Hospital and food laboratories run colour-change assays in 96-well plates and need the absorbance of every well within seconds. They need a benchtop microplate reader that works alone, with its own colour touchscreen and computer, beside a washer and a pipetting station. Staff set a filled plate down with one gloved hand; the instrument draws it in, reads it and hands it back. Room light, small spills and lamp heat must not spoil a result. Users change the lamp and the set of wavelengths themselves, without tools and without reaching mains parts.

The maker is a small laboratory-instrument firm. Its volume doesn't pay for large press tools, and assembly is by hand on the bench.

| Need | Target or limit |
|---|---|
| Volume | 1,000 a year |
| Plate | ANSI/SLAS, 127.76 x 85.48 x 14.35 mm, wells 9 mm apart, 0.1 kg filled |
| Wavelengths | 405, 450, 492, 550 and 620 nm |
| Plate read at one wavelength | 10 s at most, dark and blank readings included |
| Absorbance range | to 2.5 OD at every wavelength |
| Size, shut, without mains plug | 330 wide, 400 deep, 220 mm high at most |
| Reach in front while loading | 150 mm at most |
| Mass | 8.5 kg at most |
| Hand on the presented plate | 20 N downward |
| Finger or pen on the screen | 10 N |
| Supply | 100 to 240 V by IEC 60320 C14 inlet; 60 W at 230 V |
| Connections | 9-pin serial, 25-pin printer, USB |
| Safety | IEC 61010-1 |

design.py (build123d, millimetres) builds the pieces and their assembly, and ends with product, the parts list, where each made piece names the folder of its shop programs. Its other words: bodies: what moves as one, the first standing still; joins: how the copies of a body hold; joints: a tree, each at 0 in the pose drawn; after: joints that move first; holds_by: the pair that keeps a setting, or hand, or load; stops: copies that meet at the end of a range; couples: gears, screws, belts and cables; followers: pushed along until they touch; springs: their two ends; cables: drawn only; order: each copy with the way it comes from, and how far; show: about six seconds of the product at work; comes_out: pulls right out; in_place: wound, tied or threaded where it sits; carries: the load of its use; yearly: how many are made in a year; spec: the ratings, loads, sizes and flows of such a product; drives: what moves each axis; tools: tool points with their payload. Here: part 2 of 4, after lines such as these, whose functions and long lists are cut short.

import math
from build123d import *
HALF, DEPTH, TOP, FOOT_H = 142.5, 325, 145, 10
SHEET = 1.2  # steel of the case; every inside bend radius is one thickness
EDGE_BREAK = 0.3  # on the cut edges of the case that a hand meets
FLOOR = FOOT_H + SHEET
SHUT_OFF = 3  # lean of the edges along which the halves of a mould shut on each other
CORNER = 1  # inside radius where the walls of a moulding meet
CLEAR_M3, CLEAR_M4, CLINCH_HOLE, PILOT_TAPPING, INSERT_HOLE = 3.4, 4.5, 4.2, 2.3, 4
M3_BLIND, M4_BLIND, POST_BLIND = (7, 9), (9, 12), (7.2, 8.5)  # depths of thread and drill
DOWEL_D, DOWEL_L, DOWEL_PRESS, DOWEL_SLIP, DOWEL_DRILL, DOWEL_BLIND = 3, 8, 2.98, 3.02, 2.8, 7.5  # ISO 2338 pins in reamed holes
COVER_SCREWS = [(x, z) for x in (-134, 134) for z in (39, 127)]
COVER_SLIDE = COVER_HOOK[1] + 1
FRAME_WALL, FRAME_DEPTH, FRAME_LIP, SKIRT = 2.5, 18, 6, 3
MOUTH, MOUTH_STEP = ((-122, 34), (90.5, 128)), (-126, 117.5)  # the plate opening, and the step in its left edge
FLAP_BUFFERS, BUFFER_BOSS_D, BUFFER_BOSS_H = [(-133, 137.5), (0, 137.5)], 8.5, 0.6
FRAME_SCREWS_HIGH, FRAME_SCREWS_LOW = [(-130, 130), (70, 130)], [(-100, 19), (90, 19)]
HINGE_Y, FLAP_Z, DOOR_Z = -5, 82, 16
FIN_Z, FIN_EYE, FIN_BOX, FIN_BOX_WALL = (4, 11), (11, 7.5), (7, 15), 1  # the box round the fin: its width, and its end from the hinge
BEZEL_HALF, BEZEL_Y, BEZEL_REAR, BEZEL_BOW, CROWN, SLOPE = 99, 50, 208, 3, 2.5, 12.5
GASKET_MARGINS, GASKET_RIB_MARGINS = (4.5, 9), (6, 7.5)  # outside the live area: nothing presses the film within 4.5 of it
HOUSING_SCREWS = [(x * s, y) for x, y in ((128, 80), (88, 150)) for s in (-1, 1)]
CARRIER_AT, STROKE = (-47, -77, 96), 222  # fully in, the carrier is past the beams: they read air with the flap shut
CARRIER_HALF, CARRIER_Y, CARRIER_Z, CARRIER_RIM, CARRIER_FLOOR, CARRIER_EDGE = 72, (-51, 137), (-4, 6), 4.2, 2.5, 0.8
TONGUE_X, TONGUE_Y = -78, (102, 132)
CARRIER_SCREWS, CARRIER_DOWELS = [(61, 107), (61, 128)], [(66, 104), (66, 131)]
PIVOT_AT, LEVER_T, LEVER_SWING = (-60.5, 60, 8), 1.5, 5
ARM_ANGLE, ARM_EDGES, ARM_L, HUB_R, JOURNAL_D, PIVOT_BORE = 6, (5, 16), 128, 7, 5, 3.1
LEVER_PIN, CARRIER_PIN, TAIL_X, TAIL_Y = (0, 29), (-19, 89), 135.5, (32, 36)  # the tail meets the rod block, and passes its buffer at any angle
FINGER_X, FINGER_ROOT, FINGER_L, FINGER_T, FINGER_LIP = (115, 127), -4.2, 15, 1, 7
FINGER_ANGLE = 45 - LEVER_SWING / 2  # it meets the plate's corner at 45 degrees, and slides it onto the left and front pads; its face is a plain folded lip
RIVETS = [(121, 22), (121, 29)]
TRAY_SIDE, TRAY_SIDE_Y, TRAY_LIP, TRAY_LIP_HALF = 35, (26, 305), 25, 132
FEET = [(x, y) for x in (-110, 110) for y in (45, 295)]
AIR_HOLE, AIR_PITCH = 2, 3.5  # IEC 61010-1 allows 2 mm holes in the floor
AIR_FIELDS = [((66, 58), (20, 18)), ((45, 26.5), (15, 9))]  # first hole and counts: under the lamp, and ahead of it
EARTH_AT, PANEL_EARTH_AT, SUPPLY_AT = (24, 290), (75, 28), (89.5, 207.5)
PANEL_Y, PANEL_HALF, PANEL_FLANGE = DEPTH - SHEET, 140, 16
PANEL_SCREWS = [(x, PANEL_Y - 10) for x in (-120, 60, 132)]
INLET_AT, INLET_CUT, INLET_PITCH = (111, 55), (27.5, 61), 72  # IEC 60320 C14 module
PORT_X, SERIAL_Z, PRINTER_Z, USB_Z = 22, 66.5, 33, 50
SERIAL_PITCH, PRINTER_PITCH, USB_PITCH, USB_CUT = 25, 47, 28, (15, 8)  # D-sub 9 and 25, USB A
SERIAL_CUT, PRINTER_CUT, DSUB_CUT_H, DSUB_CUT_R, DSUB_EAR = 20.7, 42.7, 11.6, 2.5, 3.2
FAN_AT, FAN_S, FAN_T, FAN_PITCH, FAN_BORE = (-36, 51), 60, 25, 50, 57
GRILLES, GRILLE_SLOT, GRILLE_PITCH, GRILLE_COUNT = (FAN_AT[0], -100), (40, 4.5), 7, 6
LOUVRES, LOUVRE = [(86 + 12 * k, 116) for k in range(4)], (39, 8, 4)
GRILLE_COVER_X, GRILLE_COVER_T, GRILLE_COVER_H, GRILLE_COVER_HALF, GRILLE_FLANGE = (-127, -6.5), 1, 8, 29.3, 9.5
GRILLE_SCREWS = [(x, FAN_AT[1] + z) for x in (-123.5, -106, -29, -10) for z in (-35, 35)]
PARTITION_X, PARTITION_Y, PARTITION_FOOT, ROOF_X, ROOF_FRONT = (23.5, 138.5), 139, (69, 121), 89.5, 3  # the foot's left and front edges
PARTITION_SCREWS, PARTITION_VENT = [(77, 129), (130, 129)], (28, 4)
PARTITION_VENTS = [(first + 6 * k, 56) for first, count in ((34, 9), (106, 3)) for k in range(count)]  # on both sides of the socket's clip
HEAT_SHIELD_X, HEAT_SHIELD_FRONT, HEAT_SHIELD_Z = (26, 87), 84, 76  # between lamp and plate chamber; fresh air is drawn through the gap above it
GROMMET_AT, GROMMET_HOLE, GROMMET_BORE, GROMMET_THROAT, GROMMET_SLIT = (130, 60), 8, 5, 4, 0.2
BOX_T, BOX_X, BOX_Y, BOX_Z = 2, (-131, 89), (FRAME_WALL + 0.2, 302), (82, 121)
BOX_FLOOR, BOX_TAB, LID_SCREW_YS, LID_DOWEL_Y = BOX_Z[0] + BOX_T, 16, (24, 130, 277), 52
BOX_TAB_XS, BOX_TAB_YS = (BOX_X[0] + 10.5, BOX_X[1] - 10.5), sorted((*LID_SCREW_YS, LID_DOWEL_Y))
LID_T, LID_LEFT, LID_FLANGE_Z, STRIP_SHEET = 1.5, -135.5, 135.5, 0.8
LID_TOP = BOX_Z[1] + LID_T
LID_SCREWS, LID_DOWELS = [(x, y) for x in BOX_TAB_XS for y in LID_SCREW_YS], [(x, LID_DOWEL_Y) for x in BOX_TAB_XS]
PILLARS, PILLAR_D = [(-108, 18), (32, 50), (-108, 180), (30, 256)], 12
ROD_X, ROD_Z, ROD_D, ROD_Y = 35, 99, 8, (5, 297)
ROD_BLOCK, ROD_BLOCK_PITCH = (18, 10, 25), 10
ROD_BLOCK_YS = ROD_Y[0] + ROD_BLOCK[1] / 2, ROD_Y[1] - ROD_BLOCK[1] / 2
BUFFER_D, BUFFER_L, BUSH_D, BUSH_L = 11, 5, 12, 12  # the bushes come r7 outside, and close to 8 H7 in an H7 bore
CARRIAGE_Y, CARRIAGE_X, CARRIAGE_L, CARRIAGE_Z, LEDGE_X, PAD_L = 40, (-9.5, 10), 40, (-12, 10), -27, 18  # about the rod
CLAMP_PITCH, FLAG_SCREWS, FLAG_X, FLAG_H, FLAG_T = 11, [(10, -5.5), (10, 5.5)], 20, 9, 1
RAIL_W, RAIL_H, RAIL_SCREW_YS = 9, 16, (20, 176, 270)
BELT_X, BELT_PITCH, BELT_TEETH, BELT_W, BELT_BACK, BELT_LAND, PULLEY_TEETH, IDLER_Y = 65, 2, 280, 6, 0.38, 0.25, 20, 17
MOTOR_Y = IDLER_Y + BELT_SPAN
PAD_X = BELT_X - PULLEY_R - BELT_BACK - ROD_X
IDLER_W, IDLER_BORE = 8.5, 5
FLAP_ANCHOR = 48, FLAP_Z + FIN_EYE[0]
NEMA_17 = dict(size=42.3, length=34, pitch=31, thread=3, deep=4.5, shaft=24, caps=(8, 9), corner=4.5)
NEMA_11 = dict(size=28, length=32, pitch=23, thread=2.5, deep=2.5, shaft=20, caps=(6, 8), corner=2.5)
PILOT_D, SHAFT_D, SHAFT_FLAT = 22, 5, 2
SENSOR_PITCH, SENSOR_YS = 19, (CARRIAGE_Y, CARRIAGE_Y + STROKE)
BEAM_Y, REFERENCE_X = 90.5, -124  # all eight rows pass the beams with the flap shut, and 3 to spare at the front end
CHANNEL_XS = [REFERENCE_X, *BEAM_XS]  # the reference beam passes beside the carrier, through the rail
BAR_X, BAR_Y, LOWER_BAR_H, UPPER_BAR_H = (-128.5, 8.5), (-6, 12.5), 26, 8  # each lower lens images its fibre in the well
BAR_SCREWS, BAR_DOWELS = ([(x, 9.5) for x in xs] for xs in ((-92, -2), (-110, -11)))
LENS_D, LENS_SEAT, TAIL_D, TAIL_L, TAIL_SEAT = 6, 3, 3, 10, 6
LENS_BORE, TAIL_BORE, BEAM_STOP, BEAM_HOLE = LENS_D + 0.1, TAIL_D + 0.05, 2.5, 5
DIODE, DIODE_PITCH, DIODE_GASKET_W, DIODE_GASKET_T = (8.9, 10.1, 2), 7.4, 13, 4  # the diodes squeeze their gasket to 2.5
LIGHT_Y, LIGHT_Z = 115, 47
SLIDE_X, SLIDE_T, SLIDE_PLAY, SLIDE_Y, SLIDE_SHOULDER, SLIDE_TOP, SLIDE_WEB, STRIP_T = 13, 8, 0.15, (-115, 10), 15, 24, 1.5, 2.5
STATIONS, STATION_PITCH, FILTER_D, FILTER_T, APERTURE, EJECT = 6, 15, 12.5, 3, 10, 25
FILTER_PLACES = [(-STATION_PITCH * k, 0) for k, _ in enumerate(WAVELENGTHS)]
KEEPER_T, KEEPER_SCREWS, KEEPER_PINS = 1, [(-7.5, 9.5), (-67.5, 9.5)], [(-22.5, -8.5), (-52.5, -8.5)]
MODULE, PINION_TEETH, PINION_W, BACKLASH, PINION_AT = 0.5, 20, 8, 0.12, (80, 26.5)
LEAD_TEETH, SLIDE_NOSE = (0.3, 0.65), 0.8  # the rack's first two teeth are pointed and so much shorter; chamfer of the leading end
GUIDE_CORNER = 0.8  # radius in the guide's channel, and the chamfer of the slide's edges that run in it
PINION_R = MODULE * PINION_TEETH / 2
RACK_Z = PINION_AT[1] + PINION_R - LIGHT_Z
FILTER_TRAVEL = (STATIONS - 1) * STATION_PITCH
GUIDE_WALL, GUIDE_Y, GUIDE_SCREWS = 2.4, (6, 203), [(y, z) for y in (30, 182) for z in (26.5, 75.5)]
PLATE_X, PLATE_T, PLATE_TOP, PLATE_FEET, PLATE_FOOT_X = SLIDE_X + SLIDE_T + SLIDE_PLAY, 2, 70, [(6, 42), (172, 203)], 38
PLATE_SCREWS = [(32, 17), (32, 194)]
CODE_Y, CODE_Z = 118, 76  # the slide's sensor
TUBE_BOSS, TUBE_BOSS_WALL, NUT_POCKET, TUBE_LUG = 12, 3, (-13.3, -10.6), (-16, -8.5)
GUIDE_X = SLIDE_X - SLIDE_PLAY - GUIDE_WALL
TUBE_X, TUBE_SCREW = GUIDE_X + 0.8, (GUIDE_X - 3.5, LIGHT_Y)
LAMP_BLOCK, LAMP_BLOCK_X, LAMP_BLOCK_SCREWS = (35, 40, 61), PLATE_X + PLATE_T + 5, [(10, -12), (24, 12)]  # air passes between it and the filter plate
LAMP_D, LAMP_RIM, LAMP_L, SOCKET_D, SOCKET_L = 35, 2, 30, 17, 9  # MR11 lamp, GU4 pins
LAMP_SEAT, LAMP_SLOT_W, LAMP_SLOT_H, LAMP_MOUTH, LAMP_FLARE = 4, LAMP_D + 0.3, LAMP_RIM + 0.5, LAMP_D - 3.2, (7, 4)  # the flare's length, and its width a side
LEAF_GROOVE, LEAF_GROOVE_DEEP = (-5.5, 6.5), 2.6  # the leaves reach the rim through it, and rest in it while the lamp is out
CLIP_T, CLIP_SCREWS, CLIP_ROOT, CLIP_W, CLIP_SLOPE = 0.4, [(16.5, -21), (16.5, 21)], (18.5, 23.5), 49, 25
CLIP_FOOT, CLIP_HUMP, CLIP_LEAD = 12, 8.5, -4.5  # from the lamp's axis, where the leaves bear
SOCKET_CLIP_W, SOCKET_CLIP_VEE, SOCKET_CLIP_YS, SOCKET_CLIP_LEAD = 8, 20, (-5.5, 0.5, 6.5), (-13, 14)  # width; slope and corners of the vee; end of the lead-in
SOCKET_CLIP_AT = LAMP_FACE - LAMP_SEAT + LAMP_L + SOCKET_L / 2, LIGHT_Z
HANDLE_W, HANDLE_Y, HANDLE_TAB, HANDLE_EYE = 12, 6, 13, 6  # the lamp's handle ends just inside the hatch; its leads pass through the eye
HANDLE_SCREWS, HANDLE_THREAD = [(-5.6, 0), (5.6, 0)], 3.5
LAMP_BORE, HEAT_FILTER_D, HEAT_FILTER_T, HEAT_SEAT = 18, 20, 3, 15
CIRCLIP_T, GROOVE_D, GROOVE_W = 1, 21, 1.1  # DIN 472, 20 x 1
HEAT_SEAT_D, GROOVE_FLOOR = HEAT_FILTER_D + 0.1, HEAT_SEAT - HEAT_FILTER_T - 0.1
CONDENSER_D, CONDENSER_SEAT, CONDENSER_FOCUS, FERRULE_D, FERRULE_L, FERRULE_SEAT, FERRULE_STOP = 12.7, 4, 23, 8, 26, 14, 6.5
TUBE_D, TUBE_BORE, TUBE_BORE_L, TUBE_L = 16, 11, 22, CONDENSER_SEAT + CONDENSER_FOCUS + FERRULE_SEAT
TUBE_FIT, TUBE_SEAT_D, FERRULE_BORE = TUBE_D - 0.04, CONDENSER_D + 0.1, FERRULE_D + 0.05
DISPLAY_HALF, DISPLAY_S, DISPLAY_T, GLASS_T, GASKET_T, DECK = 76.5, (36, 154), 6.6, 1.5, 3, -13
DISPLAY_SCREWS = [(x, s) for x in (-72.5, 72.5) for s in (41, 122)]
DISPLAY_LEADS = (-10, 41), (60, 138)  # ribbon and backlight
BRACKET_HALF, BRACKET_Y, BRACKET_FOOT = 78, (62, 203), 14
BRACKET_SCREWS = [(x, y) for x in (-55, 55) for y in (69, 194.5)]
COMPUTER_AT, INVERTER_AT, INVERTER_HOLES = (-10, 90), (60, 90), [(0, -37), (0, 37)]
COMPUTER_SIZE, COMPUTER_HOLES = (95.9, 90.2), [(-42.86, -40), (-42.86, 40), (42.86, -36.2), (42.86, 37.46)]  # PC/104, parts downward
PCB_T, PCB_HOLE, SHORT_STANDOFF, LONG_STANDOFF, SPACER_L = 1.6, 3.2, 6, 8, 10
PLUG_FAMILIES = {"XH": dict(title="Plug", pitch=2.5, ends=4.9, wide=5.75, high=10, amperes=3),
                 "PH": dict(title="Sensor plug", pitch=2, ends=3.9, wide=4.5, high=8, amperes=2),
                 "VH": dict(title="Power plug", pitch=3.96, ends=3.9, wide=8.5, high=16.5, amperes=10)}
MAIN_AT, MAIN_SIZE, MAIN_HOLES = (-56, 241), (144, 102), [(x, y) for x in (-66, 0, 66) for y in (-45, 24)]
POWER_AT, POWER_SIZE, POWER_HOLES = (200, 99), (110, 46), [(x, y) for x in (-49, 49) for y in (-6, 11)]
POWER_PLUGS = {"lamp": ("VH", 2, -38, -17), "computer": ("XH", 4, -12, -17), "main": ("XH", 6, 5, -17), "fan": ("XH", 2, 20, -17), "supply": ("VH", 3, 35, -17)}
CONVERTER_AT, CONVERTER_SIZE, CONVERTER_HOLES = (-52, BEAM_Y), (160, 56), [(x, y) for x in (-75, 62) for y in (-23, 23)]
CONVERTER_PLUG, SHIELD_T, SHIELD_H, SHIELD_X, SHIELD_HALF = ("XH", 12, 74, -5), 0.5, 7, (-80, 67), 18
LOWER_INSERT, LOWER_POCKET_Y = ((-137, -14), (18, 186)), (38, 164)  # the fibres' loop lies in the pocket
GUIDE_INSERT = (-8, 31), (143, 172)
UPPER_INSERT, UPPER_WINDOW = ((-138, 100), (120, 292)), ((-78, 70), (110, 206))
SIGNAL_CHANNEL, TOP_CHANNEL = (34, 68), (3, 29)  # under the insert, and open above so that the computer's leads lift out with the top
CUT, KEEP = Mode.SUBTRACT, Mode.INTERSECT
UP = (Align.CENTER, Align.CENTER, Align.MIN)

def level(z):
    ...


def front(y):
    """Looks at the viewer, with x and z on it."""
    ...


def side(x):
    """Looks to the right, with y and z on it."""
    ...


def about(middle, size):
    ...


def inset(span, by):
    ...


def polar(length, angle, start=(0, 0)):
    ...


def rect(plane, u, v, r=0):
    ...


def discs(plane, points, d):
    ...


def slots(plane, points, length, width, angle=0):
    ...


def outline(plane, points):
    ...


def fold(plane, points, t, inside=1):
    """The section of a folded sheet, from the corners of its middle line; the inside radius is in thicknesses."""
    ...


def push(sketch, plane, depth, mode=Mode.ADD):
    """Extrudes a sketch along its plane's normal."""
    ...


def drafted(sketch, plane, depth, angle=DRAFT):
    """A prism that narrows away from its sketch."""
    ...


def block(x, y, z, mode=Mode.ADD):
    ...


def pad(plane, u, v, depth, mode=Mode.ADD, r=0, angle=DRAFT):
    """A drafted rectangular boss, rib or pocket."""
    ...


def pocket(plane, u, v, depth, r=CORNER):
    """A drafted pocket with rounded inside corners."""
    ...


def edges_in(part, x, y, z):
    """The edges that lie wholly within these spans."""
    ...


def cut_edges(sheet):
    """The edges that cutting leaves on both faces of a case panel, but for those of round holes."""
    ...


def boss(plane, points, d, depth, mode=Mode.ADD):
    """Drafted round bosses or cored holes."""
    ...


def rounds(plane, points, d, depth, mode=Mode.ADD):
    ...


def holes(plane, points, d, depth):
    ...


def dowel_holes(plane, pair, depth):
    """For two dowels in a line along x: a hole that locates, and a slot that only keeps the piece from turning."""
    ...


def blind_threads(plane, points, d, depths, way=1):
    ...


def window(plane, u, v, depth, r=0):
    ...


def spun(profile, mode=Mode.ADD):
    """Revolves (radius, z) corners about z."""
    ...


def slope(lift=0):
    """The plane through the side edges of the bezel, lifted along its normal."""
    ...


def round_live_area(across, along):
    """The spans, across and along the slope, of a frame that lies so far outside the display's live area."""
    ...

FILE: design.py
def make_clamp_finger():
    root = (FINGER_X[0], FINGER_ROOT)
    inner = polar(2 * FINGER_T, 90 - FINGER_ANGLE, root)
    tip = polar(FINGER_L, -FINGER_ANGLE, inner)
    across = Plane((*root, 0), (*polar(1, 90 - FINGER_ANGLE), 0), (*polar(1, -FINGER_ANGLE), 0))
    with BuildPart() as finger:
        push(outline(level(0), [inner, tip, (tip[0], TAIL_Y[1] - 2), (inner[0], TAIL_Y[1] - 2)]), level(0), FINGER_T)
        push(fold(across, [(2.2 * FINGER_T, FINGER_T / 2), (FINGER_T / 2, FINGER_T / 2), (FINGER_T / 2, FINGER_T - FINGER_LIP)], FINGER_T), across, FINGER_L - 0.5)
        holes(level(0), RIVETS, 2.1, FINGER_T)
    return finger.part


# Chassis

def square(middle, pitch):
    return [(middle[0] + u * pitch / 2, middle[1] + v * pitch / 2) for u in (-1, 1) for v in (-1, 1)]


def moved(points, by):
    return [(u + by[0], v + by[1]) for u, v in points]


SUPPLY_SCREWS = [(SUPPLY_AT[0] + x, SUPPLY_AT[1] + y) for x in (-38.5, 38.5) for y in (-52.5, 52.5)]
MAIN_SCREWS = moved(MAIN_HOLES, MAIN_AT)  # main board and supply unscrew from below, and draw out to the rear
INLET_SCREWS = [(INLET_AT[0], z) for z in about(INLET_AT[1], INLET_PITCH)]
DSUB_CUTS = [(SERIAL_Z, SERIAL_CUT, SERIAL_PITCH), (PRINTER_Z, PRINTER_CUT, PRINTER_PITCH)]
JACK_SCREWS = [(x, z) for z, _, pitch in DSUB_CUTS for x in about(PORT_X, pitch)]
USB_SCREWS = [(x, USB_Z) for x in about(PORT_X, USB_PITCH)]
PORT_CUTS = [((PORT_X, USB_Z), USB_CUT), (INLET_AT, INLET_CUT)]
GRILLE_SLOTS = [(x + GRILLE_PITCH * (k - (GRILLE_COUNT - 1) / 2), FAN_AT[1]) for x in GRILLES for k in range(GRILLE_COUNT)]
ROD_BLOCK_SCREWS = [(x, y) for y in ROD_BLOCK_YS for x in about(ROD_X, ROD_BLOCK_PITCH)]
ROD_BLOCK_PLACES = [(ROD_X, y) for y in ROD_BLOCK_YS]
CHANNELS, BAR_FIXINGS, BAR_PINS = [(x, BEAM_Y) for x in CHANNEL_XS], moved(BAR_SCREWS, (0, BEAM_Y)), moved(BAR_DOWELS, (0, BEAM_Y))
RAIL_X = BOX_X[0] + BOX_T + 0.5
RAIL_SCREWS = [(RAIL_X + RAIL_W / 2, y) for y in RAIL_SCREW_YS]
FILTER_MOTOR_SCREWS = [(y, PINION_AT[1] - NEMA_11["pitch"] / 2) for y in about(PINION_AT[0], NEMA_11["pitch"])]
CODE_SCREWS = [(SLIDE_X + STRIP_T / 2, y) for y in about(CODE_Y, SENSOR_PITCH)]
MOTOR_SCREWS = square((BELT_X, MOTOR_Y), NEMA_17["pitch"])
SENSOR_SCREWS = [(ROD_X + FLAG_X, y) for at in SENSOR_YS for y in about(at, SENSOR_PITCH)]


def make_base_tray(deburred=True):
    x, z, lip = HALF - 1.5 * SHEET - 0.1, FOOT_H + SHEET / 2, FRAME_WALL + SHEET / 2
    with BuildPart() as tray:
        push(fold(front(TRAY_SIDE_Y[1]), [(-x, TRAY_SIDE), (-x, z), (x, z), (x, TRAY_SIDE)], SHEET), front(0), TRAY_SIDE_Y[1] - TRAY_SIDE_Y[0])
        block(inset((-x, x), 3 * SHEET), (lip + 3 * SHEET, PANEL_Y), (FOOT_H, FLOOR))
        push(fold(side(-TRAY_LIP_HALF), [(lip, TRAY_LIP), (lip, z), (lip + 10, z)], SHEET), side(0), 2 * TRAY_LIP_HALF)
        if deburred:
            chamfer(cut_edges(tray.part), EDGE_BREAK)
        holes(front(FRAME_WALL), FRAME_SCREWS_LOW, CLINCH_HOLE, -SHEET)
        under = level(FOOT_H)
        holes(under, FEET, 5.4, SHEET)
        holes(under, PILLARS + moved(LAMP_BLOCK_SCREWS, (LAMP_BLOCK_X, LIGHT_Y)), CLEAR_M4, SHEET)
        holes(under, SUPPLY_SCREWS + MAIN_SCREWS + PANEL_SCREWS + PLATE_SCREWS + PARTITION_SCREWS, CLEAR_M3, SHEET)
        holes(under, [EARTH_AT], 4, SHEET)
        holes(under, [(BELT_X, IDLER_Y + 1)], 8, SHEET)  # for the key of the belt's idler
        with BuildSketch(under):
            for first, count in AIR_FIELDS:
                with Locations(first), GridLocations(AIR_PITCH, AIR_PITCH, *count, align=Align.MIN):
                    Circle(AIR_HOLE / 2)
        extrude(amount=SHEET, mode=CUT)
    return tray.part


def make_rear_panel(louvres=True, deburred=True):
    y, low, high, out = PANEL_Y - SHEET / 2, FLOOR + SHEET / 2, TOP - 1.5 * SHEET, front(PANEL_Y)
    long, wide, proud = LOUVRE
    with BuildPart() as panel:
        push(fold(side(-PANEL_HALF), [(PANEL_Y - PANEL_FLANGE, low), (y, low), (y, high), (PANEL_Y - PANEL_FLANGE, high)], SHEET), side(0), 2 * PANEL_HALF)
        holes(level(FLOOR), PANEL_SCREWS, CLINCH_HOLE, SHEET)
        holes(out, COVER_SCREWS + INLET_SCREWS, CLINCH_HOLE, SHEET)
        holes(out, USB_SCREWS, CLEAR_M3, SHEET)
        holes(out, square(FAN_AT, FAN_PITCH), CLEAR_M4, SHEET)
        holes(out, [PANEL_EARTH_AT], 4, SHEET)
        holes(out, GRILLE_SCREWS, PILOT_TAPPING, SHEET)
        for (x, z), (w, h) in PORT_CUTS:
            window(out, about(x, w), about(z, h), SHEET)
        for z, wide_cut, pitch in DSUB_CUTS:  # an ear at each end takes the jack screw
            window(out, about(PORT_X, wide_cut), about(z, DSUB_CUT_H), SHEET, r=DSUB_CUT_R)
            push(slots(out, [(PORT_X, z)], pitch + DSUB_EAR, DSUB_EAR), out, SHEET, CUT)
        holes(out, [FAN_AT], FAN_BORE, SHEET)
        if deburred:
            chamfer(cut_edges(panel.part), EDGE_BREAK)
        for x, z in LOUVRES if louvres else ():
            for skin, mode in ((PANEL_Y, Mode.ADD), (PANEL_Y - SHEET, CUT)):
                hood = Solid.extrude(outline(level(z - long / 2), [(x - wide / 2, skin), (x + wide / 2, skin), (x - wide / 2, skin + proud)]).face(), (0, 0, long))
                ends = [(skin, z - long / 2), (skin + proud, z - long / 2 + proud), (skin + proud, z + long / 2 - proud), (skin, z + long / 2)]
                add(hood & Solid.extrude(outline(side(x - wide / 2), ends).face(), (wide, 0, 0)), mode=mode)
            if deburred:  # the outer edge of the hood's lanced lip
                lip = [(x - wide / 2, PANEL_Y + proud, z)] + [(x - wide / 2, PANEL_Y + proud / 2, end) for end in about(z, long - proud)]
                chamfer([e for e in panel.edges() if any((e @ 0.5 - middle).length < 0.01 for middle in lip)], EDGE_BREAK)
    return panel.part


def make_grille_cover():
    """A raised guard over the fan's bore and screws. The air leaves by both grilles and both open ends; the panel behind the second grille is shut."""
    t, (left, right), z = GRILLE_COVER_T, GRILLE_COVER_X, FAN_AT[1]
    foot, face, wall = PANEL_Y + t / 2, PANEL_Y + GRILLE_COVER_H - t / 2, GRILLE_COVER_HALF + t / 2
    edge = GRILLE_COVER_HALF + GRILLE_FLANGE
    with BuildPart() as cover:
        push(fold(side(left), [(foot, z - edge), (foot, z - wall), (face, z - wall), (face, z + wall), (foot, z + wall), (foot, z + edge)], t), side(0), right - left)
        holes(front(PANEL_Y), GRILLE_SCREWS, 3.2, -t)
        push(slots(front(PANEL_Y), GRILLE_SLOTS, *GRILLE_SLOT, 90), front(0), -GRILLE_COVER_H, CUT)
    return cover.part


def make_lamp_partition():
    t, y, (left, right) = SHEET, PARTITION_Y + SHEET / 2, PARTITION_X
    low, high, wall = FLOOR + t / 2, BOX_Z[0] + t / 2, front(PARTITION_Y)
    shield, (shield_left, shield_right) = HEAT_SHIELD_Z + t / 2, HEAT_SHIELD_X
    with BuildPart() as partition:
        push(fold(side(left), [(PARTITION_FOOT[1], low), (y, low), (y, high), (ROOF_FRONT, high)], t), side(0), right - left)
        block((left, PARTITION_FOOT[0]), (0, y + t), (FLOOR, FLOOR + 3 * t), CUT)  # foot and roof are narrower than the wall
        block((left, ROOF_X), (0, y + t), (HEAT_SHIELD_Z - 2 * t, BOX_Z[0] + t), CUT)
        block((left, PARTITION_FOOT[0] - t), about(y, t), (FLOOR + 0.3, FLOOR + 3 * t))  # beside the foot it runs on past a relief
        push(fold(side(shield_left), [(y, shield - 4 * t), (y, shield), (HEAT_SHIELD_FRONT, shield)], t), side(0), shield_right - shield_left)
        holes(level(FLOOR), PARTITION_SCREWS, CLINCH_HOLE, t)
        holes(wall, [SOCKET_CLIP_AT], CLINCH_HOLE, -t)
        push(slots(wall, PARTITION_VENTS, *PARTITION_VENT, 90), wall, -t, CUT)
        holes(wall, [GROMMET_AT], GROMMET_HOLE, -t)
        window(wall, (GROMMET_AT[0], right), about(GROMMET_AT[1], GROMMET_THROAT), -t)  # the lamp's leads are laid in from the side
    return partition.part


def make_screen_bracket():
    middle = slope(DECK - SHEET / 2).origin
    rise, (near, far), z = math.tan(math.radians(SLOPE)), BRACKET_Y, SHEET / 2
    section = [(near, z), (middle.Y + (z - middle.Z) / rise, z), (far, middle.Z + (far - middle.Y) * rise), (far, z), (far - BRACKET_FOOT, z)]
    with BuildPart() as bracket:
        push(fold(side(-BRACKET_HALF), section, SHEET), side(0), 2 * BRACKET_HALF)
        holes(level(0), BRACKET_SCREWS, CLINCH_HOLE, SHEET)
        holes(slope(DECK), DISPLAY_SCREWS, CLEAR_M3, -SHEET)
        push(slots(slope(DECK), DISPLAY_LEADS[:1], 36, 5), slope(DECK), -SHEET, CUT)
        holes(slope(DECK), DISPLAY_LEADS[1:], 7, -SHEET)
        holes(slope(DECK), moved(COMPUTER_HOLES, COMPUTER_AT) + moved(INVERTER_HOLES, INVERTER_AT), CLINCH_HOLE, -SHEET)
    return bracket.part


def make_screen_gasket():
    with BuildPart() as gasket:
        inner, outer = GASKET_MARGINS
        push(rect(level(0), *round_live_area(outer, outer), 2), level(0), GASKET_T)
        window(level(0), *round_live_area(inner, inner), GASKET_T, r=2)
    return gasket.part


def make_lower_insert():
    high = BOX_Z[0] - FLOOR
    with BuildPart() as insert:
        pad(level(0), *LOWER_INSERT, high, r=5, angle=1)
        pad(level(high), inset(LOWER_INSERT[0], -10), LOWER_POCKET_Y, 10 - high, CUT, angle=1)
        add(drafted(discs(level(high), PILLARS[::2], PILLAR_D + 3), level(0), -high, 1), mode=CUT)  # two pillars locate it
        add(drafted(discs(level(high), RAIL_SCREWS[:2], 8), level(0), -4, 2), mode=CUT)
        add(drafted(discs(level(10), FEET[:1], 12), level(0), -10, 2), mode=CUT)
    return insert.part


def make_guide_insert():
    (x, y), face = GUIDE_INSERT, front(GUIDE_INSERT[1][1])
    with BuildPart() as insert:
        pad(face, x, (FLOOR, BOX_Z[0]), y[1] - y[0], r=3, angle=1)
        pad(front(y[0]), (SLIDE_X - SLIDE_PLAY - GUIDE_WALL - 0.5, PLATE_X + PLATE_T + 0.5), (0, LIGHT_Z + SLIDE_TOP + GUIDE_WALL + 0.9), y[0] - y[1], CUT, angle=1)
    return insert.part


CHANNEL_Y = UPPER_WINDOW[1][1] - 10, UPPER_INSERT[1][1] + 10


def signal_channel():
    return drafted(rect(level(0), SIGNAL_CHANNEL, CHANNEL_Y), Plane.XY, 15, SHUT_OFF)


def make_upper_insert():
    high = TOP - SHEET - LID_TOP
    with BuildPart() as insert:
        pad(level(0), *UPPER_INSERT, high, r=6, angle=1.5)
        pad(level(high), *UPPER_WINDOW, -high, CUT, r=5, angle=1.5)
        add(signal_channel(), mode=CUT)
        pad(level(high), TOP_CHANNEL, CHANNEL_Y, 6 - high, CUT, angle=2)
        add(drafted(discs(level(0), [p for p in LID_SCREWS if p[1] > UPPER_INSERT[1][0]], 9), level(0), 5, 2), mode=CUT)
        add(drafted(slots(level(high), moved(HOUSING_SCREWS[2:], (0, COVER_SLIDE / 2)), 9 + COVER_SLIDE, 9, 90), level(0), -5, 2), mode=CUT)
    return insert.part


# Transport

def make_transport_box():
    t, (left, right), (low, high) = BOX_T, inset(BOX_X, BOX_T / 2), inset(BOX_Z, BOX_T / 2)
    end, under = BOX_Y[1] - 2 * t - 1, level(BOX_Z[0])
    with BuildPart() as box:
        push(fold(front(end), [(left, high - 3 * t), (left, low), (right, low), (right, high - 3 * t)], t), front(0), end - BOX_Y[0])
        for wall, way in ((left, 1), (right, -1)):
            for y in BOX_TAB_YS:
                push(fold(front(y + BOX_TAB / 2), [(wall, high - 4 * t), (wall, high), (wall + way * (BOX_TAB - 1), high)], t), front(0), BOX_TAB)
            for y in zip((BOX_Y[0] - BOX_TAB / 2 - t, *BOX_TAB_YS), (*BOX_TAB_YS, end + BOX_TAB / 2 + t)):  # the wall rises to the lid between the tabs
                block(about(wall, t), inset(y, BOX_TAB / 2 + t), (high - 4 * t, BOX_Z[1]))
        push(fold(side(left + 2 * t), [(end - 5, low), (BOX_Y[1] - t / 2, low), (BOX_Y[1] - t / 2, BOX_Z[1])], t), side(0), right - left - 4 * t)
        holes(level(BOX_Z[1]), LID_SCREWS, CLINCH_HOLE, -t)
        holes(under, PILLARS, CLEAR_M4, t)
        holes(under, ROD_BLOCK_SCREWS + RAIL_SCREWS + BAR_FIXINGS + MOTOR_SCREWS, CLEAR_M3, t)
        holes(under, ROD_BLOCK_PLACES, DOWEL_SLIP, t)
        dowel_holes(under, BAR_PINS, t)
        holes(level(BOX_Z[1]), LID_DOWELS, DOWEL_PRESS, -t)
        holes(under, [(BELT_X, MOTOR_Y)], PILOT_D + 0.3, t)
        holes(under, CHANNELS, BEAM_HOLE, t)
        push(slots(under, [(BELT_X, IDLER_Y + 1)], CLEAR_M4 + 5, CLEAR_M4, 90), under, t, CUT)  # the idler slides here to tension the belt
        holes(side(BOX_X[1]), moved(POWER_HOLES, POWER_AT), CLINCH_HOLE, -t)
        holes(side(BOX_X[1]), [(CARRIAGE_Y, z) for z in about(ROD_Z, CLAMP_PITCH)], 6, -t)  # for the belt clamp's key
        holes(side(BOX_X[0]), [FLAP_ANCHOR], 3, t)
    return box.part


def make_box_lid():
    t, under, y = LID_T, level(BOX_Z[1]), FRAME_WALL + LID_T / 2
    with BuildPart() as lid:
        push(fold(side(LID_LEFT), [(y, LID_FLANGE_Z), (y, LID_TOP - t / 2), (BOX_Y[1], LID_TOP - t / 2)], t), side(0), BOX_X[1] - LID_LEFT)
        holes(front(FRAME_WALL), FRAME_SCREWS_HIGH, CLINCH_HOLE, -t)
        holes(under, LID_SCREWS + BAR_FIXINGS, CLEAR_M3, t)
        for pair in (LID_DOWELS, BAR_PINS):
            dowel_holes(under, pair, t)
        holes(under, moved(CONVERTER_HOLES, CONVERTER_AT) + SENSOR_SCREWS, CLINCH_HOLE, t)
        holes(under, CHANNELS, BEAM_HOLE, t)
        for at in SENSOR_YS:
            window(under, about(ROD_X + FLAG_X, 13.2), about(at, 7), t)
    return lid.part


def make_front_strip():
    with BuildPart() as strip:
        block(inset(MOUTH[0], 0.5), (LID_TOP + 0.5, MOUTH[1][1] - 0.3), (0, STRIP_SHEET))
    return strip.part


def make_pillar():
    high = BOX_Z[0] - FLOOR
    with BuildPart() as pillar:
        Cylinder(PILLAR_D / 2, high, align=UP)
        chamfer(pillar.edges().filter_by(GeomType.CIRCLE), 0.5)
        for z, way in ((0, 1), (high, -1)):
            blind_threads(level(z), [(0, 0)], 4, M4_BLIND, way)
    return pillar.part


def make_rod_block():
    (wide, long, high), z = ROD_BLOCK, ROD_Z - BOX_FLOOR
    with BuildPart() as holder:
        Box(wide, long, high, align=UP)
        holes(front(long / 2), [(0, z)], ROD_D, long)
        chamfer(holder.edges().filter_by(GeomType.CIRCLE), 0.3)
        holes(level(high), [(0, 0)], 3, z - high)
        blind_threads(level(0), [(x, 0) for x in about(0, ROD_BLOCK_PITCH)], 3, M3_BLIND)
        holes(level(0), [(0, 0)], DOWEL_PRESS, DOWEL_BLIND)
    return holder.part


CARRIAGE_SCREWS, CARRIAGE_DOWELS = (moved(points, (CARRIER_AT[0] - ROD_X, CARRIER_AT[1] - CARRIAGE_Y)) for points in (CARRIER_SCREWS, CARRIER_DOWELS))
LEDGE_TOP = CARRIER_AT[2] + CARRIER_Z[0] - ROD_Z


def make_carriage():
    y, (low, high) = about(0, CARRIAGE_L), CARRIAGE_Z
    with BuildPart() as carriage:
        block(CARRIAGE_X, y, CARRIAGE_Z)
        block((0, PAD_X), about(0, PAD_L), CARRIAGE_Z)
        fillet([e for e in carriage.edges().filter_by(Axis.Z) if abs(e.center().X - CARRIAGE_X[1]) + abs(abs(e.center().Y) - PAD_L / 2) < 0.01], 5.5)
        block((LEDGE_X, 0), y, (low, LEDGE_TOP))
        holes(front(y[1]), [(0, 0)], BUSH_D, CARRIAGE_L)
        chamfer([e for e in carriage.edges().filter_by(GeomType.CIRCLE) if abs(e.radius - BUSH_D / 2) < 0.01], 0.3)
        holes(level(low), CARRIAGE_SCREWS, 3, LEDGE_TOP - low)
        holes(level(low), CARRIAGE_DOWELS, DOWEL_PRESS, LEDGE_TOP - low)
        for plane, points in ((level(high), FLAG_SCREWS), (side(PAD_X), [(0, z) for z in about(0, CLAMP_PITCH)])):
            blind_threads(plane, points, 3, M3_BLIND, -1)
    return carriage.part


def make_flag():
    with BuildPart() as flag:
        push(fold(front(PAD_L / 2), [(FLAG_SCREWS[0][0] - 4.5, FLAG_T / 2), (FLAG_X, FLAG_T / 2), (FLAG_X, FLAG_H)], FLAG_T), front(0), PAD_L)
        holes(level(0), FLAG_SCREWS, CLEAR_M3, FLAG_T)
    return flag.part


RAIL_BEAM, RAIL_BEAM_D = (REFERENCE_X - RAIL_X, BEAM_Y), 4


def rail_section():
    low, high = (CARRIER_AT[2] + z - BOX_FLOOR for z in (CARRIER_Z[0] - 0.05, 0.3))
    root = CARRIER_AT[0] + TONGUE_X - RAIL_X - 0.5
    return [(0, 1.5), (1.5, 0), (RAIL_W, 0), (RAIL_W, low), (root, low), (root, high), (RAIL_W - CORNER / 2, high), (RAIL_W, high + CORNER / 2), (RAIL_W, RAIL_H), (0, RAIL_H)]


def make_slide_rail():
    with BuildPart() as rail:
        push(outline(front(ROD_Y[1]), rail_section()), front(0), ROD_Y[1] - ROD_Y[0])
        holes(level(0), [(RAIL_W / 2, y) for y in RAIL_SCREW_YS], PILOT_TAPPING, rail_section()[3][1])
        holes(level(0), [RAIL_BEAM], RAIL_BEAM_D, RAIL_H)
    return rail.part


def idler_post_profile():
    """Radius and height of each corner, from the foot up; the groove takes a DIN 6799 clip of 4."""
    seat, r = ROD_Z - IDLER_W / 2 - BOX_FLOOR, IDLER_BORE / 2 - 0.01
    groove = seat + IDLER_W + 0.1
    return [(6, 0), (6, seat - 1), (3.5, seat - 1), (3.5, seat), (r, seat), (r, groove), (2, groove), (2, groove + 0.75), (r, groove + 0.75), (r, groove + 1.7), (r - 0.3, groove + 2)]


def make_idler_post():
    profile = idler_post_profile()
    with BuildPart() as post:
        spun([(0, 0), *profile, (0, profile[-1][1])])
        blind_threads(level(0), [(0, 0)], 4, POST_BLIND)
    return post.part

def pivot_bush_profile():
    r, high = JOURNAL_D / 2 - 0.03, LEVER_T + 0.15
    return [(r, 0), (r, high), (5.5, high), (5.5, high + 1), (3.5, high + 1), (3.5, high + 3.2), (3.2, high + 3.5)]


def make_pivot_bush():
    profile = pivot_bush_profile()
    with BuildPart() as bush:
        spun([(PIVOT_BORE / 2, 0), *profile, (PIVOT_BORE / 2, profile[-1][1])])
    return bush.part


def make_spring(d, wire, length):
    # An extension spring; its coils and two hooks are drawn as one tube
    with BuildPart() as spring:
        Cylinder(d / 2, length, align=UP)
        Cylinder(d / 2 - wire, length, align=UP, mode=CUT)
    return spring.part


FLAP_SPRING_Y = HINGE_Y - FIN_Z[0], FLAP_ANCHOR[0] - 1
FLAP_SPRING = 4, 0.4, FLAP_SPRING_Y[1] - FLAP_SPRING_Y[0]
CLAMP_SPRING = 5, 0.7, CARRIER_PIN[0] - PIVOT_AT[0] - LEVER_PIN[0] - 3


def make_flap_spring():
    return make_spring(*FLAP_SPRING)


def make_clamp_spring():
    return make_spring(*CLAMP_SPRING)


# Optics

BAR_BEAMS = [(x, 0) for x in CHANNEL_XS]


def make_lower_lens_bar():
    high = LOWER_BAR_H
    with BuildPart() as bar:
        block(BAR_X, BAR_Y, (-high, 0))
        holes(level(0), BAR_BEAMS, LENS_BORE, -LENS_SEAT)
        holes(level(0), BAR_BEAMS, BEAM_STOP, -high)
        holes(level(-high), BAR_BEAMS, TAIL_BORE, TAIL_SEAT)
        holes(front(BAR_Y[0]), [(x, TAIL_SEAT / 2 - high) for x in CHANNEL_XS], 2.5, BAR_Y[0])
        blind_threads(level(0), BAR_SCREWS, 3, M3_BLIND, -1)
        holes(level(0), BAR_DOWELS, DOWEL_PRESS, -DOWEL_BLIND)
    return bar.part


def make_upper_lens_bar():
    high = UPPER_BAR_H
    with BuildPart() as bar:
        block(BAR_X, BAR_Y, (-high, 0))
        holes(level(-high), BAR_BEAMS, LENS_BORE, LENS_SEAT)
        holes(level(0), BAR_BEAMS, BEAM_HOLE, -high)
        holes(level(0), BAR_SCREWS, 3, -high)
        holes(level(0), BAR_DOWELS, DOWEL_PRESS, -high)
    return bar.part


def make_diode_gasket():
    """Black foam between lid and photodiodes: each sees its own beam only."""
    with BuildPart() as gasket:
        block(inset((CHANNEL_XS[0], CHANNEL_XS[-1]), -DIODE_GASKET_W / 2), about(0, DIODE_GASKET_W), (0, DIODE_GASKET_T))
        holes(level(0), BAR_BEAMS, BEAM_HOLE, DIODE_GASKET_T)
    return gasket.part


def make_detector_shield():
    t, y = SHIELD_T, SHIELD_HALF
    foot = CONVERTER_SIZE[1] / 2
    with BuildPart() as shield:
        push(fold(side(SHIELD_X[0]), [(-foot, t / 2), (-y, t / 2), (-y, SHIELD_H), (y, SHIELD_H), (y, t / 2), (foot, t / 2)], t), side(0), SHIELD_X[1] - SHIELD_X[0])
        holes(level(0), CONVERTER_HOLES, CLEAR_M3, t)
    return shield.part


def make_filter_plate():
    t, x, face = PLATE_T, PLATE_X + PLATE_T / 2, side(PLATE_X)
    low = FLOOR + 3 * t
    with BuildPart() as plate:
        block(about(x, t), GUIDE_Y, (low, PLATE_TOP))
        block(about(x, t), inset((PLATE_FEET[0][1], PLATE_FEET[1][0]), t), (FLOOR + 0.3, low))
        for y in PLATE_FEET:
            push(fold(front(y[1]), [(x, low + 1), (x, FLOOR + t / 2), (PLATE_FOOT_X, FLOOR + t / 2)], t), front(0), y[1] - y[0])
        for _, y in CODE_SCREWS:
            push(fold(front(y + 5), [(x, PLATE_TOP - 1), (x, CODE_Z - t / 2), (SLIDE_X - 3.7, CODE_Z - t / 2)], t), front(0), 10)
        for y, z in GUIDE_SCREWS[1::2]:
            push(rect(face, about(y, 11), (PLATE_TOP - 5, z + 5), 2), face, t)
        holes(face, GUIDE_SCREWS, CLEAR_M3, t)
        holes(face, [PINION_AT], PILOT_D + 0.2, t)
        holes(face, FILTER_MOTOR_SCREWS, 2.8, t)
        holes(face, [(LIGHT_Y, LIGHT_Z)], APERTURE + 2, t)
        holes(level(FLOOR), PLATE_SCREWS, CLINCH_HOLE, t)
        holes(level(CODE_Z), CODE_SCREWS, CLINCH_HOLE, -t)
    return plate.part


def tube_pockets():
    """The condenser tube's bore, and under it the pocket for its set screw's nut."""
    end = side(GUIDE_X - TUBE_BOSS)
    nut = rect(end, about(LIGHT_Y, 5.8), [LIGHT_Z + z for z in NUT_POCKET])
    return drafted(discs(end, [(LIGHT_Y, LIGHT_Z)], TUBE_D + 0.4), end, TUBE_X - GUIDE_X + TUBE_BOSS) + drafted(nut, end, TUBE_BOSS)


def make_filter_guide(drilled=True):
    back, deep = side(GUIDE_X), PLATE_X - GUIDE_X
    z = LIGHT_Z + RACK_Z - MODULE - 0.05, LIGHT_Z + SLIDE_TOP + 0.35
    end, light = LIGHT_Y + SLIDE_Y[1] + FILTER_TRAVEL, [(LIGHT_Y, LIGHT_Z)]
    with BuildPart() as guide:
        pad(back, GUIDE_Y, inset(z, -GUIDE_WALL - 0.2), deep)
        boss(back, GUIDE_SCREWS, 6.4, deep)
        pocket(side(PLATE_X), (GUIDE_Y[0] - 2, end + 0.1), inset(z, -0.08), GUIDE_WALL - deep, GUIDE_CORNER)
        pad(side(PLATE_X), about(PINION_AT[0], 14), (z[0] - 6, z[0] + 2), -deep, CUT)
        pad(side(PLATE_X), about(CODE_Y, SENSOR_PITCH + 11), (z[1] - 0.5, z[1] + 6), -deep, CUT)
        pad(side(PLATE_X), about(CODE_Y, 8), (CODE_Z - 12, z[1]), -deep, CUT)
        boss(side(PLATE_X), GUIDE_SCREWS, PILOT_TAPPING + 0.05, -deep, CUT)
        floor = GUIDE_X + GUIDE_WALL  # the mouth is flared for the slide's flat side
        low, high = inset(z, GUIDE_CORNER + 0.1)
        push(outline(level(low), [(floor - 1, GUIDE_Y[0]), (floor + 1, GUIDE_Y[0]), (floor + 1, GUIDE_Y[0] + 8)]), level(0), high - low, CUT)
        boss(back, light, TUBE_D + 2 * TUBE_BOSS_WALL, -TUBE_BOSS)
        pad(back, about(LIGHT_Y, 10.6), [LIGHT_Z + h for h in TUBE_LUG], -TUBE_BOSS)
        round_boss = about(LIGHT_Y, TUBE_D + 4 * TUBE_BOSS_WALL), (LIGHT_Z + TUBE_LUG[0] - 1, LIGHT_Z + TUBE_D)
        fillet(edges_in(guide, about(GUIDE_X, 0.2), *round_boss), CORNER)
        add(tube_pockets(), mode=CUT)
        holes(back, light, TUBE_BORE, GUIDE_WALL)
        if drilled:
            holes(level(LIGHT_Z), [TUBE_SCREW], CLEAR_M3, TUBE_LUG[0])
    return guide.part


def make_filter_slide():
    left, right, pitch = side(0), side(SLIDE_T), math.pi * MODULE
    stations, seat = [(-STATION_PITCH * k, 0) for k in range(STATIONS)], SLIDE_WEB + FILTER_T
    root, tip, flank = RACK_Z + 1.25 * MODULE, RACK_Z - MODULE, math.tan(math.radians(20))
    half = pitch / 4 - BACKLASH / 4
    mesh = PINION_AT[0] - LIGHT_Y
    middles = [y for k in range(-60, 40) if SLIDE_Y[0] + 1 < (y := mesh + (k + 0.5) * pitch) < SLIDE_Y[1] - 1]
    teeth = [(y + s * (half + (z - RACK_Z) * flank), z) for y in middles[:-len(LEAD_TEETH)] for s, z in ((-1, root), (-1, tip), (1, tip), (1, root))]
    for y, short in zip(middles[-len(LEAD_TEETH):], LEAD_TEETH):
        foot = half + (root - RACK_Z) * flank
        teeth += [(y - foot, root), (y, tip + short), (y + foot, root)]
    with BuildPart() as slide:
        pad(left, SLIDE_Y, (root + 0.2, SLIDE_SHOULDER), SLIDE_T)
        push(outline(left, [(teeth[0][0], root + 1), *teeth, (teeth[-1][0], root + 1)]), left, SLIDE_T)
        pad(left, inset(SLIDE_Y, 2), (SLIDE_SHOULDER - 1, SLIDE_TOP), STRIP_T)
        fillet(edges_in(slide, about(STRIP_T, 0.2), SLIDE_Y, about(SLIDE_SHOULDER, 0.2)), CORNER)
        end, nose, edge = SLIDE_Y[1], SLIDE_NOSE, GUIDE_CORNER
        for z, way in ((tip, 1), (SLIDE_TOP, -1)):  # the flat side's edges clear the guide's corners
            push(outline(front(end), [(0, z), (edge, z), (0, z + way * edge)]), front(0), end - SLIDE_Y[0], CUT)
        push(outline(level(tip), [(0, end), (edge, end), (0, end - edge)]), level(0), SLIDE_SHOULDER - tip, CUT)
        push(outline(level(tip), [(SLIDE_T - nose, end), (SLIDE_T, end), (SLIDE_T, end - nose)]), level(0), SLIDE_SHOULDER - tip, CUT)
        push(outline(left, [(end - 1, SLIDE_TOP + 1), (end - 1, SLIDE_TOP - 2), (end - 7, SLIDE_TOP + 1)]), left, STRIP_T, CUT)
        pocket(right, inset(SLIDE_Y, 1.8), (root + 2, SLIDE_SHOULDER - 1.8), SLIDE_WEB - SLIDE_T, SLIDE_WEB / 2)
        rounds(side(SLIDE_WEB), stations, FILTER_D + 4.6, FILTER_T)
        rounds(side(SLIDE_WEB), KEEPER_SCREWS + KEEPER_PINS, 5, FILTER_T)
        for y, _ in stations:
            block((SLIDE_WEB, seat), about(y, 1.2), (root + 1, SLIDE_SHOULDER - 1))
        rounds(side(seat), KEEPER_PINS, 1.9, 1.5)
        holes(side(seat), stations, FILTER_D + 0.15, -FILTER_T)
        holes(left, stations, APERTURE, SLIDE_WEB)
        boss(side(seat), KEEPER_SCREWS, 1.75, -seat, CUT)
        marks = SLIDE_SHOULDER + 2.5, SLIDE_TOP - 2
        for y, _ in stations:  # a narrow slot marks each station
            window(left, about(y + CODE_Y - LIGHT_Y, 1.5), marks, STRIP_T)
        for k in (0.5, 2.5):  # wide windows tell which slide it is
            window(left, about(CODE_Y - LIGHT_Y - k * STATION_PITCH, 7), marks, STRIP_T)
    return slide.part


def make_filter_keeper():
    with BuildPart() as keeper:
        push(rect(level(0), (-FILTER_TRAVEL - 7.7, 7.7), (-11.5, 12.6), 1.5), level(0), KEEPER_T)
        holes(level(0), FILTER_PLACES, APERTURE + 0.5, KEEPER_T)  # the last station stays shut, for the dark reading
        holes(level(0), KEEPER_SCREWS, 2.4, KEEPER_T)
        holes(level(0), KEEPER_PINS, 2.1, KEEPER_T)
    return keeper.part


def make_pinion():
    base, pressure = PINION_R * math.cos(math.radians(20)), math.radians(20)
    root, tip = PINION_R - 1.25 * MODULE, PINION_R + MODULE

    def half_angle(r):
        roll = math.acos(min(base / r, 1))
        return math.degrees((math.pi * MODULE - BACKLASH) / (4 * PINION_R) + math.tan(pressure) - pressure - math.tan(roll) + roll)

    with BuildPart() as pinion:
        with BuildSketch():
            with BuildLine():
                for k in range(PINION_TEETH):
                    middle = 90 + 360 * k / PINION_TEETH
                    rising, falling = ([polar(r, middle + s * half_angle(r)) for r in (root, base, PINION_R, tip)] for s in (-1, 1))
                    Line(*rising[:2])
                    ThreePointArc(*rising[1:])
                    Line(rising[-1], falling[-1])
                    ThreePointArc(*falling[:0:-1])
                    Polyline(falling[1], falling[0], polar(root, middle + 360 / PINION_TEETH - half_angle(root)))
            make_face()
        extrude(amount=PINION_W)
        bore = discs(level(0), [(0, 0)], SHAFT_D - 0.05) - rect(level(0), (-5, 5), (SHAFT_FLAT, 5))
        push(bore, level(0), PINION_W, CUT)
    return pinion.part


def lamp_mouth():
    """The corners of the upper lip's edge about the lamp's axis, from the block's front to the axis."""
    half, entry = LAMP_MOUTH / 2, -LAMP_BLOCK[1] / 2
    return [(entry, half + LAMP_FLARE[1]), (entry + LAMP_FLARE[0], half), (0, half)]


def make_lamp_block():
    (long, wide, high), z = LAMP_BLOCK, LIGHT_Z - FLOOR
    face = side(long)
    with BuildPart() as holder:
        block((0, long), about(0, wide), (0, high))
        holes(face, [(0, z)], LAMP_BORE, -long)
        holes(face, [(0, z)], HEAT_SEAT_D, -HEAT_SEAT)
        holes(side(long - GROOVE_FLOOR), [(0, z)], GROOVE_D, GROOVE_W)
        holes(face, [(0, z)], LAMP_MOUTH, -LAMP_SEAT)
        push(outline(face, [(y, z + s * h) for s in (-1, 1) for y, h in lamp_mouth()[::s]]), face, -LAMP_SEAT, CUT)
        push(slots(side(long - LAMP_SEAT), [(-wide / 2, z)], wide + LAMP_SLOT_W, LAMP_SLOT_W), face, LAMP_SLOT_H, CUT)
        window(face, LEAF_GROOVE, (0, high), -LEAF_GROOVE_DEEP)
        blind_threads(face, moved(CLIP_SCREWS, (0, z)), 3, M3_BLIND, -1)
        blind_threads(level(0), LAMP_BLOCK_SCREWS, 4, M4_BLIND)
    return holder.part


def make_lamp_clip():
    wave = [(x, LAMP_RIM - LAMP_SEAT + abs(x) * math.tan(math.radians(CLIP_SLOPE))) for x in (CLIP_HUMP, 0, CLIP_LEAD)]
    with BuildPart() as clip:
        push(fold(front(CLIP_W / 2), [(CLIP_ROOT[1], CLIP_T / 2), (CLIP_FOOT, CLIP_T / 2), *wave], CLIP_T, inside=4), front(0), CLIP_W)
        window(level(-LAMP_SEAT), (-LAMP_D, CLIP_ROOT[0]), about(0, LAMP_MOUTH), 10, r=3)  # the two leaves that are left press the lamp's rim on the slot's floor
        holes(level(0), CLIP_SCREWS, CLEAR_M3, CLIP_T)
    return clip.part


def make_socket_clip():
    """About the socket's axis, with its foot on the partition. The front flanks of its vees carry the socket, and keep the lamp at the end of its slot."""
    foot, vee = PARTITION_Y - LIGHT_Y - CLIP_T / 2, math.radians(SOCKET_CLIP_VEE)
    throat, ridge = ((SOCKET_D + CLIP_T) / 2 / math.cos(vee) + y * math.tan(vee) for y in SOCKET_CLIP_YS[:2])
    arm = [SOCKET_CLIP_LEAD, *zip(SOCKET_CLIP_YS, (throat, ridge, throat)), (foot, throat)]
    with BuildPart() as clip:
        push(fold(side(-SOCKET_CLIP_W / 2), [*arm, *((y, -z) for y, z in arm[::-1])], CLIP_T, inside=4), side(0), SOCKET_CLIP_W)
        holes(front(foot + CLIP_T), [(0, 0)], CLEAR_M3, 2 * CLIP_T)
    return clip.part


def make_lamp_handle():
    """About the middle of the socket's back: a strip that runs to the hatch, and ends in a tab for the fingers."""
    t, end = SHEET, HANDLE_Y - LIGHT_Y + SHEET / 2
    with BuildPart() as handle:
        push(fold(front(HANDLE_W / 2), [(SOCKET_D / 2, t / 2), (end, t / 2), (end, t - HANDLE_TAB)], t), front(0), HANDLE_W)
        fillet(handle.edges().group_by(Axis.Z)[0].filter_by(Axis.X), 4)
        chamfer(cut_edges(handle.part), EDGE_BREAK)
        holes(level(0), HANDLE_SCREWS, 2.8, t)
        holes(level(0), [(0, 0)], HANDLE_EYE, t)
        chamfer([e for e in handle.edges().filter_by(GeomType.CIRCLE) if abs(e.radius - HANDLE_EYE / 2) < 0.01], EDGE_BREAK)
    return handle.part


def make_condenser_tube():
    """Its two shoulders set the ferrule's face in the lens's focus."""
    lens, bore, stop, ferrule = TUBE_SEAT_D / 2, TUBE_BORE / 2, FERRULE_STOP / 2, FERRULE_BORE / 2
    focus, r = CONDENSER_SEAT + CONDENSER_FOCUS, TUBE_FIT / 2
    with BuildPart() as tube:
        spun([(lens, 0), (lens, CONDENSER_SEAT), (bore, CONDENSER_SEAT), (bore, TUBE_BORE_L), (stop, TUBE_BORE_L + 0.6 * (bore - stop)), (stop, focus), (ferrule, focus),
              (ferrule, TUBE_L - 0.4), (ferrule + 0.4, TUBE_L), (r - 0.4, TUBE_L), (r, TUBE_L - 0.4), (r, 0.4), (r - 0.4, 0)])
        holes(front(0), [(0, TUBE_L - FERRULE_SEAT / 2)], 3, r)
    return tube.part


# Bare boards

def bare_board(size, fixings, posts=()):
    with BuildPart() as board:
        Box(*size, PCB_T, align=UP)
        holes(level(0), fixings, PCB_HOLE, PCB_T)
        if posts:
            holes(level(0), posts, 1.7, PCB_T)
    return board.part


def make_main_board():
    return bare_board(MAIN_SIZE, MAIN_HOLES)


def make_power_board():
    pitch = PLUG_FAMILIES["VH"]["pitch"]
    posts = [(x + pitch * (k - (pins - 1) / 2), y) for family, pins, x, y in POWER_PLUGS.values() if family == "VH" for k in range(pins)]
    return bare_board(POWER_SIZE, POWER_HOLES, posts)


def make_converter_board():
    return bare_board(CONVERTER_SIZE, CONVERTER_HOLES)


# Bought parts

PAN_HEADS = {2.2: (4.2, 1.8), 2.5: (5, 2.1), 2.9: (5.5, 2.4), 3: (5.6, 2.4), 4: (8, 3.1)}
TAG_T, LOCK_WASHER_T = 0.8, 0.9


def hexagon(plane, flats):
    with BuildSketch(plane) as sketch:
        RegularPolygon(flats / 2, 6, major_radius=False)
    return sketch.sketch


def make_turned(*profile):
    with BuildPart() as part:
        spun(profile)
    return part.part


def make_ring(outer, bore, z):
    return make_turned((bore / 2, z[0]), (outer / 2, z[0]), (outer / 2, z[1]), (bore / 2, z[1]))


def make_pan_screw(d, length, tapping=False):
    head, high = PAN_HEADS[d]
    tip = [(0.1 * d, -length), (d / 2, 0.8 * d - length)] if tapping else [(0.38 * d, -length), (d / 2, 0.12 * d - length)]
    with BuildPart() as screw:
        spun([(0, -length), *tip, (d / 2, 0), (head / 2, 0), (head / 2, 0.45 * high), (0.43 * head, 0.8 * high), (0.3 * head, high), (0, high)])
        for size in ((d, 0.22 * d), (0.22 * d, d)):
            window(level(high), about(0, size[0]), about(0, size[1]), -0.6 * high)
    return screw.part


def make_socket_screw(d, length, head, high, key, crown):
    with BuildPart() as screw:
        spun([(0, -length), (0.38 * d, -length), (d / 2, 0.12 * d - length), (d / 2, 0), (head / 2, 0), (head / 2, crown[1]), (crown[0] / 2, high), (0, high)])
        push(hexagon(level(high), key), level(0), -0.55 * high, CUT)
    return screw.part


def make_button_screw(length):
    return make_socket_screw(4, length, 7.6, 2.2, 2.5, (3.8, 0.6))


def make_set_screw(d, length):
    with BuildPart() as screw:
        spun([(0, -length), (0.38 * d, -length), (d / 2, 0.12 * d - length), (d / 2, 0), (0, 0)])
        push(hexagon(level(0), d / 2), level(0), -d / 2, CUT)
    return screw.part


def make_nut(d, flats, high):
    with BuildPart() as nut:
        push(hexagon(level(0), flats), level(0), high)
        holes(level(0), [(0, 0)], d, high)
    return nut.part


def make_clinch_nut(d, shank, body, high):
    return make_turned((d / 2, -0.9), (shank / 2, -0.9), (shank / 2, 0), (body / 2, 0), (body / 2, high), (d / 2, high))


def make_pin(d, length, edge=0.2):
    return make_turned((0, 0), (d / 2 - edge, 0), (d / 2, edge), (d / 2, length - edge), (d / 2 - edge, length), (0, length))


def make_spring_anchor():
    return make_turned((0, 0), (1.3, 0), (1.5, 0.3), (1.5, 6), (0.75, 6), (0.75, 7), (1.5, 7), (1.5, 8), (0, 8))


def make_spring_post():
    with BuildPart() as post:
        spun([(0, -4), (1.15, -4), (1.5, -3.65), (1.5, 4.4), (0.75, 4.4), (0.75, 5.6), (1.5, 5.6), (1.5, 6.5), (0, 6.5)])
        push(hexagon(level(0), 5.5), level(0), 2)
    return post.part


def make_rivet(grip):
    return make_turned((0, 1.2), (1.1, 0.9), (1.75, 0), (1, 0), (1, -grip), (1.75, -grip), (1.1, -grip - 0.9), (0, -grip - 1.2))


def make_e_clip():
    with BuildPart() as clip:
        rounds(level(0), [(0, 0)], 9, 0.7)
        holes(level(0), [(0, 0)], 4, 0.7)
        window(level(0), (0, 5), about(0, 3.3), 0.7)
    return clip.part


def make_bore_circlip():
    r = GROOVE_D / 2
    with BuildPart() as clip:
        with BuildSketch():
            Circle(r)
            with Locations((0, -0.45)):
                Circle(r - 1.85, mode=CUT)
            with Locations((-4.5, -7.2), (4.5, -7.2)):  # lugs with their plier holes
                Circle(2)
                Circle(1, mode=CUT)
            Rectangle(5, GROOVE_D, align=(Align.CENTER, Align.MAX), mode=CUT)
        extrude(amount=CIRCLIP_T)
    return clip.part


def make_push_on_ring():
    with BuildPart() as ring:
        with BuildSketch():
            Circle(11.5 / 2)
            Circle(SHAFT_D / 2 - 0.02, mode=CUT)
            with PolarLocations(SHAFT_D / 2, 6):
                Rectangle(3, 0.5, mode=CUT)
        extrude(amount=0.25)
    return ring.part


def make_lock_washer():
    with BuildPart() as washer:
        add(make_ring(7.6, 4.1, (0, LOCK_WASHER_T)))
        window(level(0), (0, 4), about(0, 0.3), LOCK_WASHER_T)
    return washer.part


def make_jack_screw():
    with BuildPart() as screw:
        push(hexagon(level(0), 4.75), level(0), 5)
        rounds(level(0), [(0, 0)], 3, -5)
        holes(level(5), [(0, 0)], 2.4, -4)
    return screw.part


def make_spacer():
    with BuildPart() as spacer:
        push(hexagon(level(0).rotated((0, 0, 30)), 5.5), level(0), SPACER_L)
        holes(level(0), [(0, 0)], 3, SPACER_L)
    return spacer.part


def make_foot():
    return make_turned((2.15, 0), (10, 0), (8.5, -FOOT_H), (4.5, -FOOT_H), (4.5, -2.8), (2.15, -2.8))


def make_flap_buffer():
    return make_turned((0, -4), (1.7, -3.2), (1.7, -FRAME_WALL), (1.5, -FRAME_WALL), (1.5, BUFFER_BOSS_H), (3.3, BUFFER_BOSS_H), (3.1, 1.5), (2, 2.2), (0.8, 2.5), (0, 2.5))


def make_grommet():
    bore, hole = GROMMET_BORE / 2, GROMMET_HOLE / 2
    with BuildPart() as grommet:
        spun([(bore, -1.5), (hole + 1.5, -1.5), (hole + 1.5, 0), (hole, 0), (hole, SHEET), (hole + 1.5, SHEET), (hole + 1.5, SHEET + 1.5), (bore, SHEET + 1.5)])
        block((0, GROMMET_HOLE), about(0, GROMMET_SLIT), (-1.5, SHEET + 1.5), CUT)  # the slit faces the partition's throat, and opens for the leads
    return grommet.part


def make_slab(*sizes):
    with BuildPart() as slab:
        Box(*sizes, align=UP)
    return slab.part


def make_lens(d, edge, bulge):
    with BuildPart() as lens:
        with BuildSketch(Plane.XZ):
            with BuildLine():
                Polyline((0, edge + bulge), (0, 0), (d / 2, 0), (d / 2, edge))
                RadiusArc((d / 2, edge), (0, edge + bulge), -(d * d / 4 + bulge**2) / (2 * bulge))
            make_face()
        revolve(axis=Axis.Z)
    return lens.part
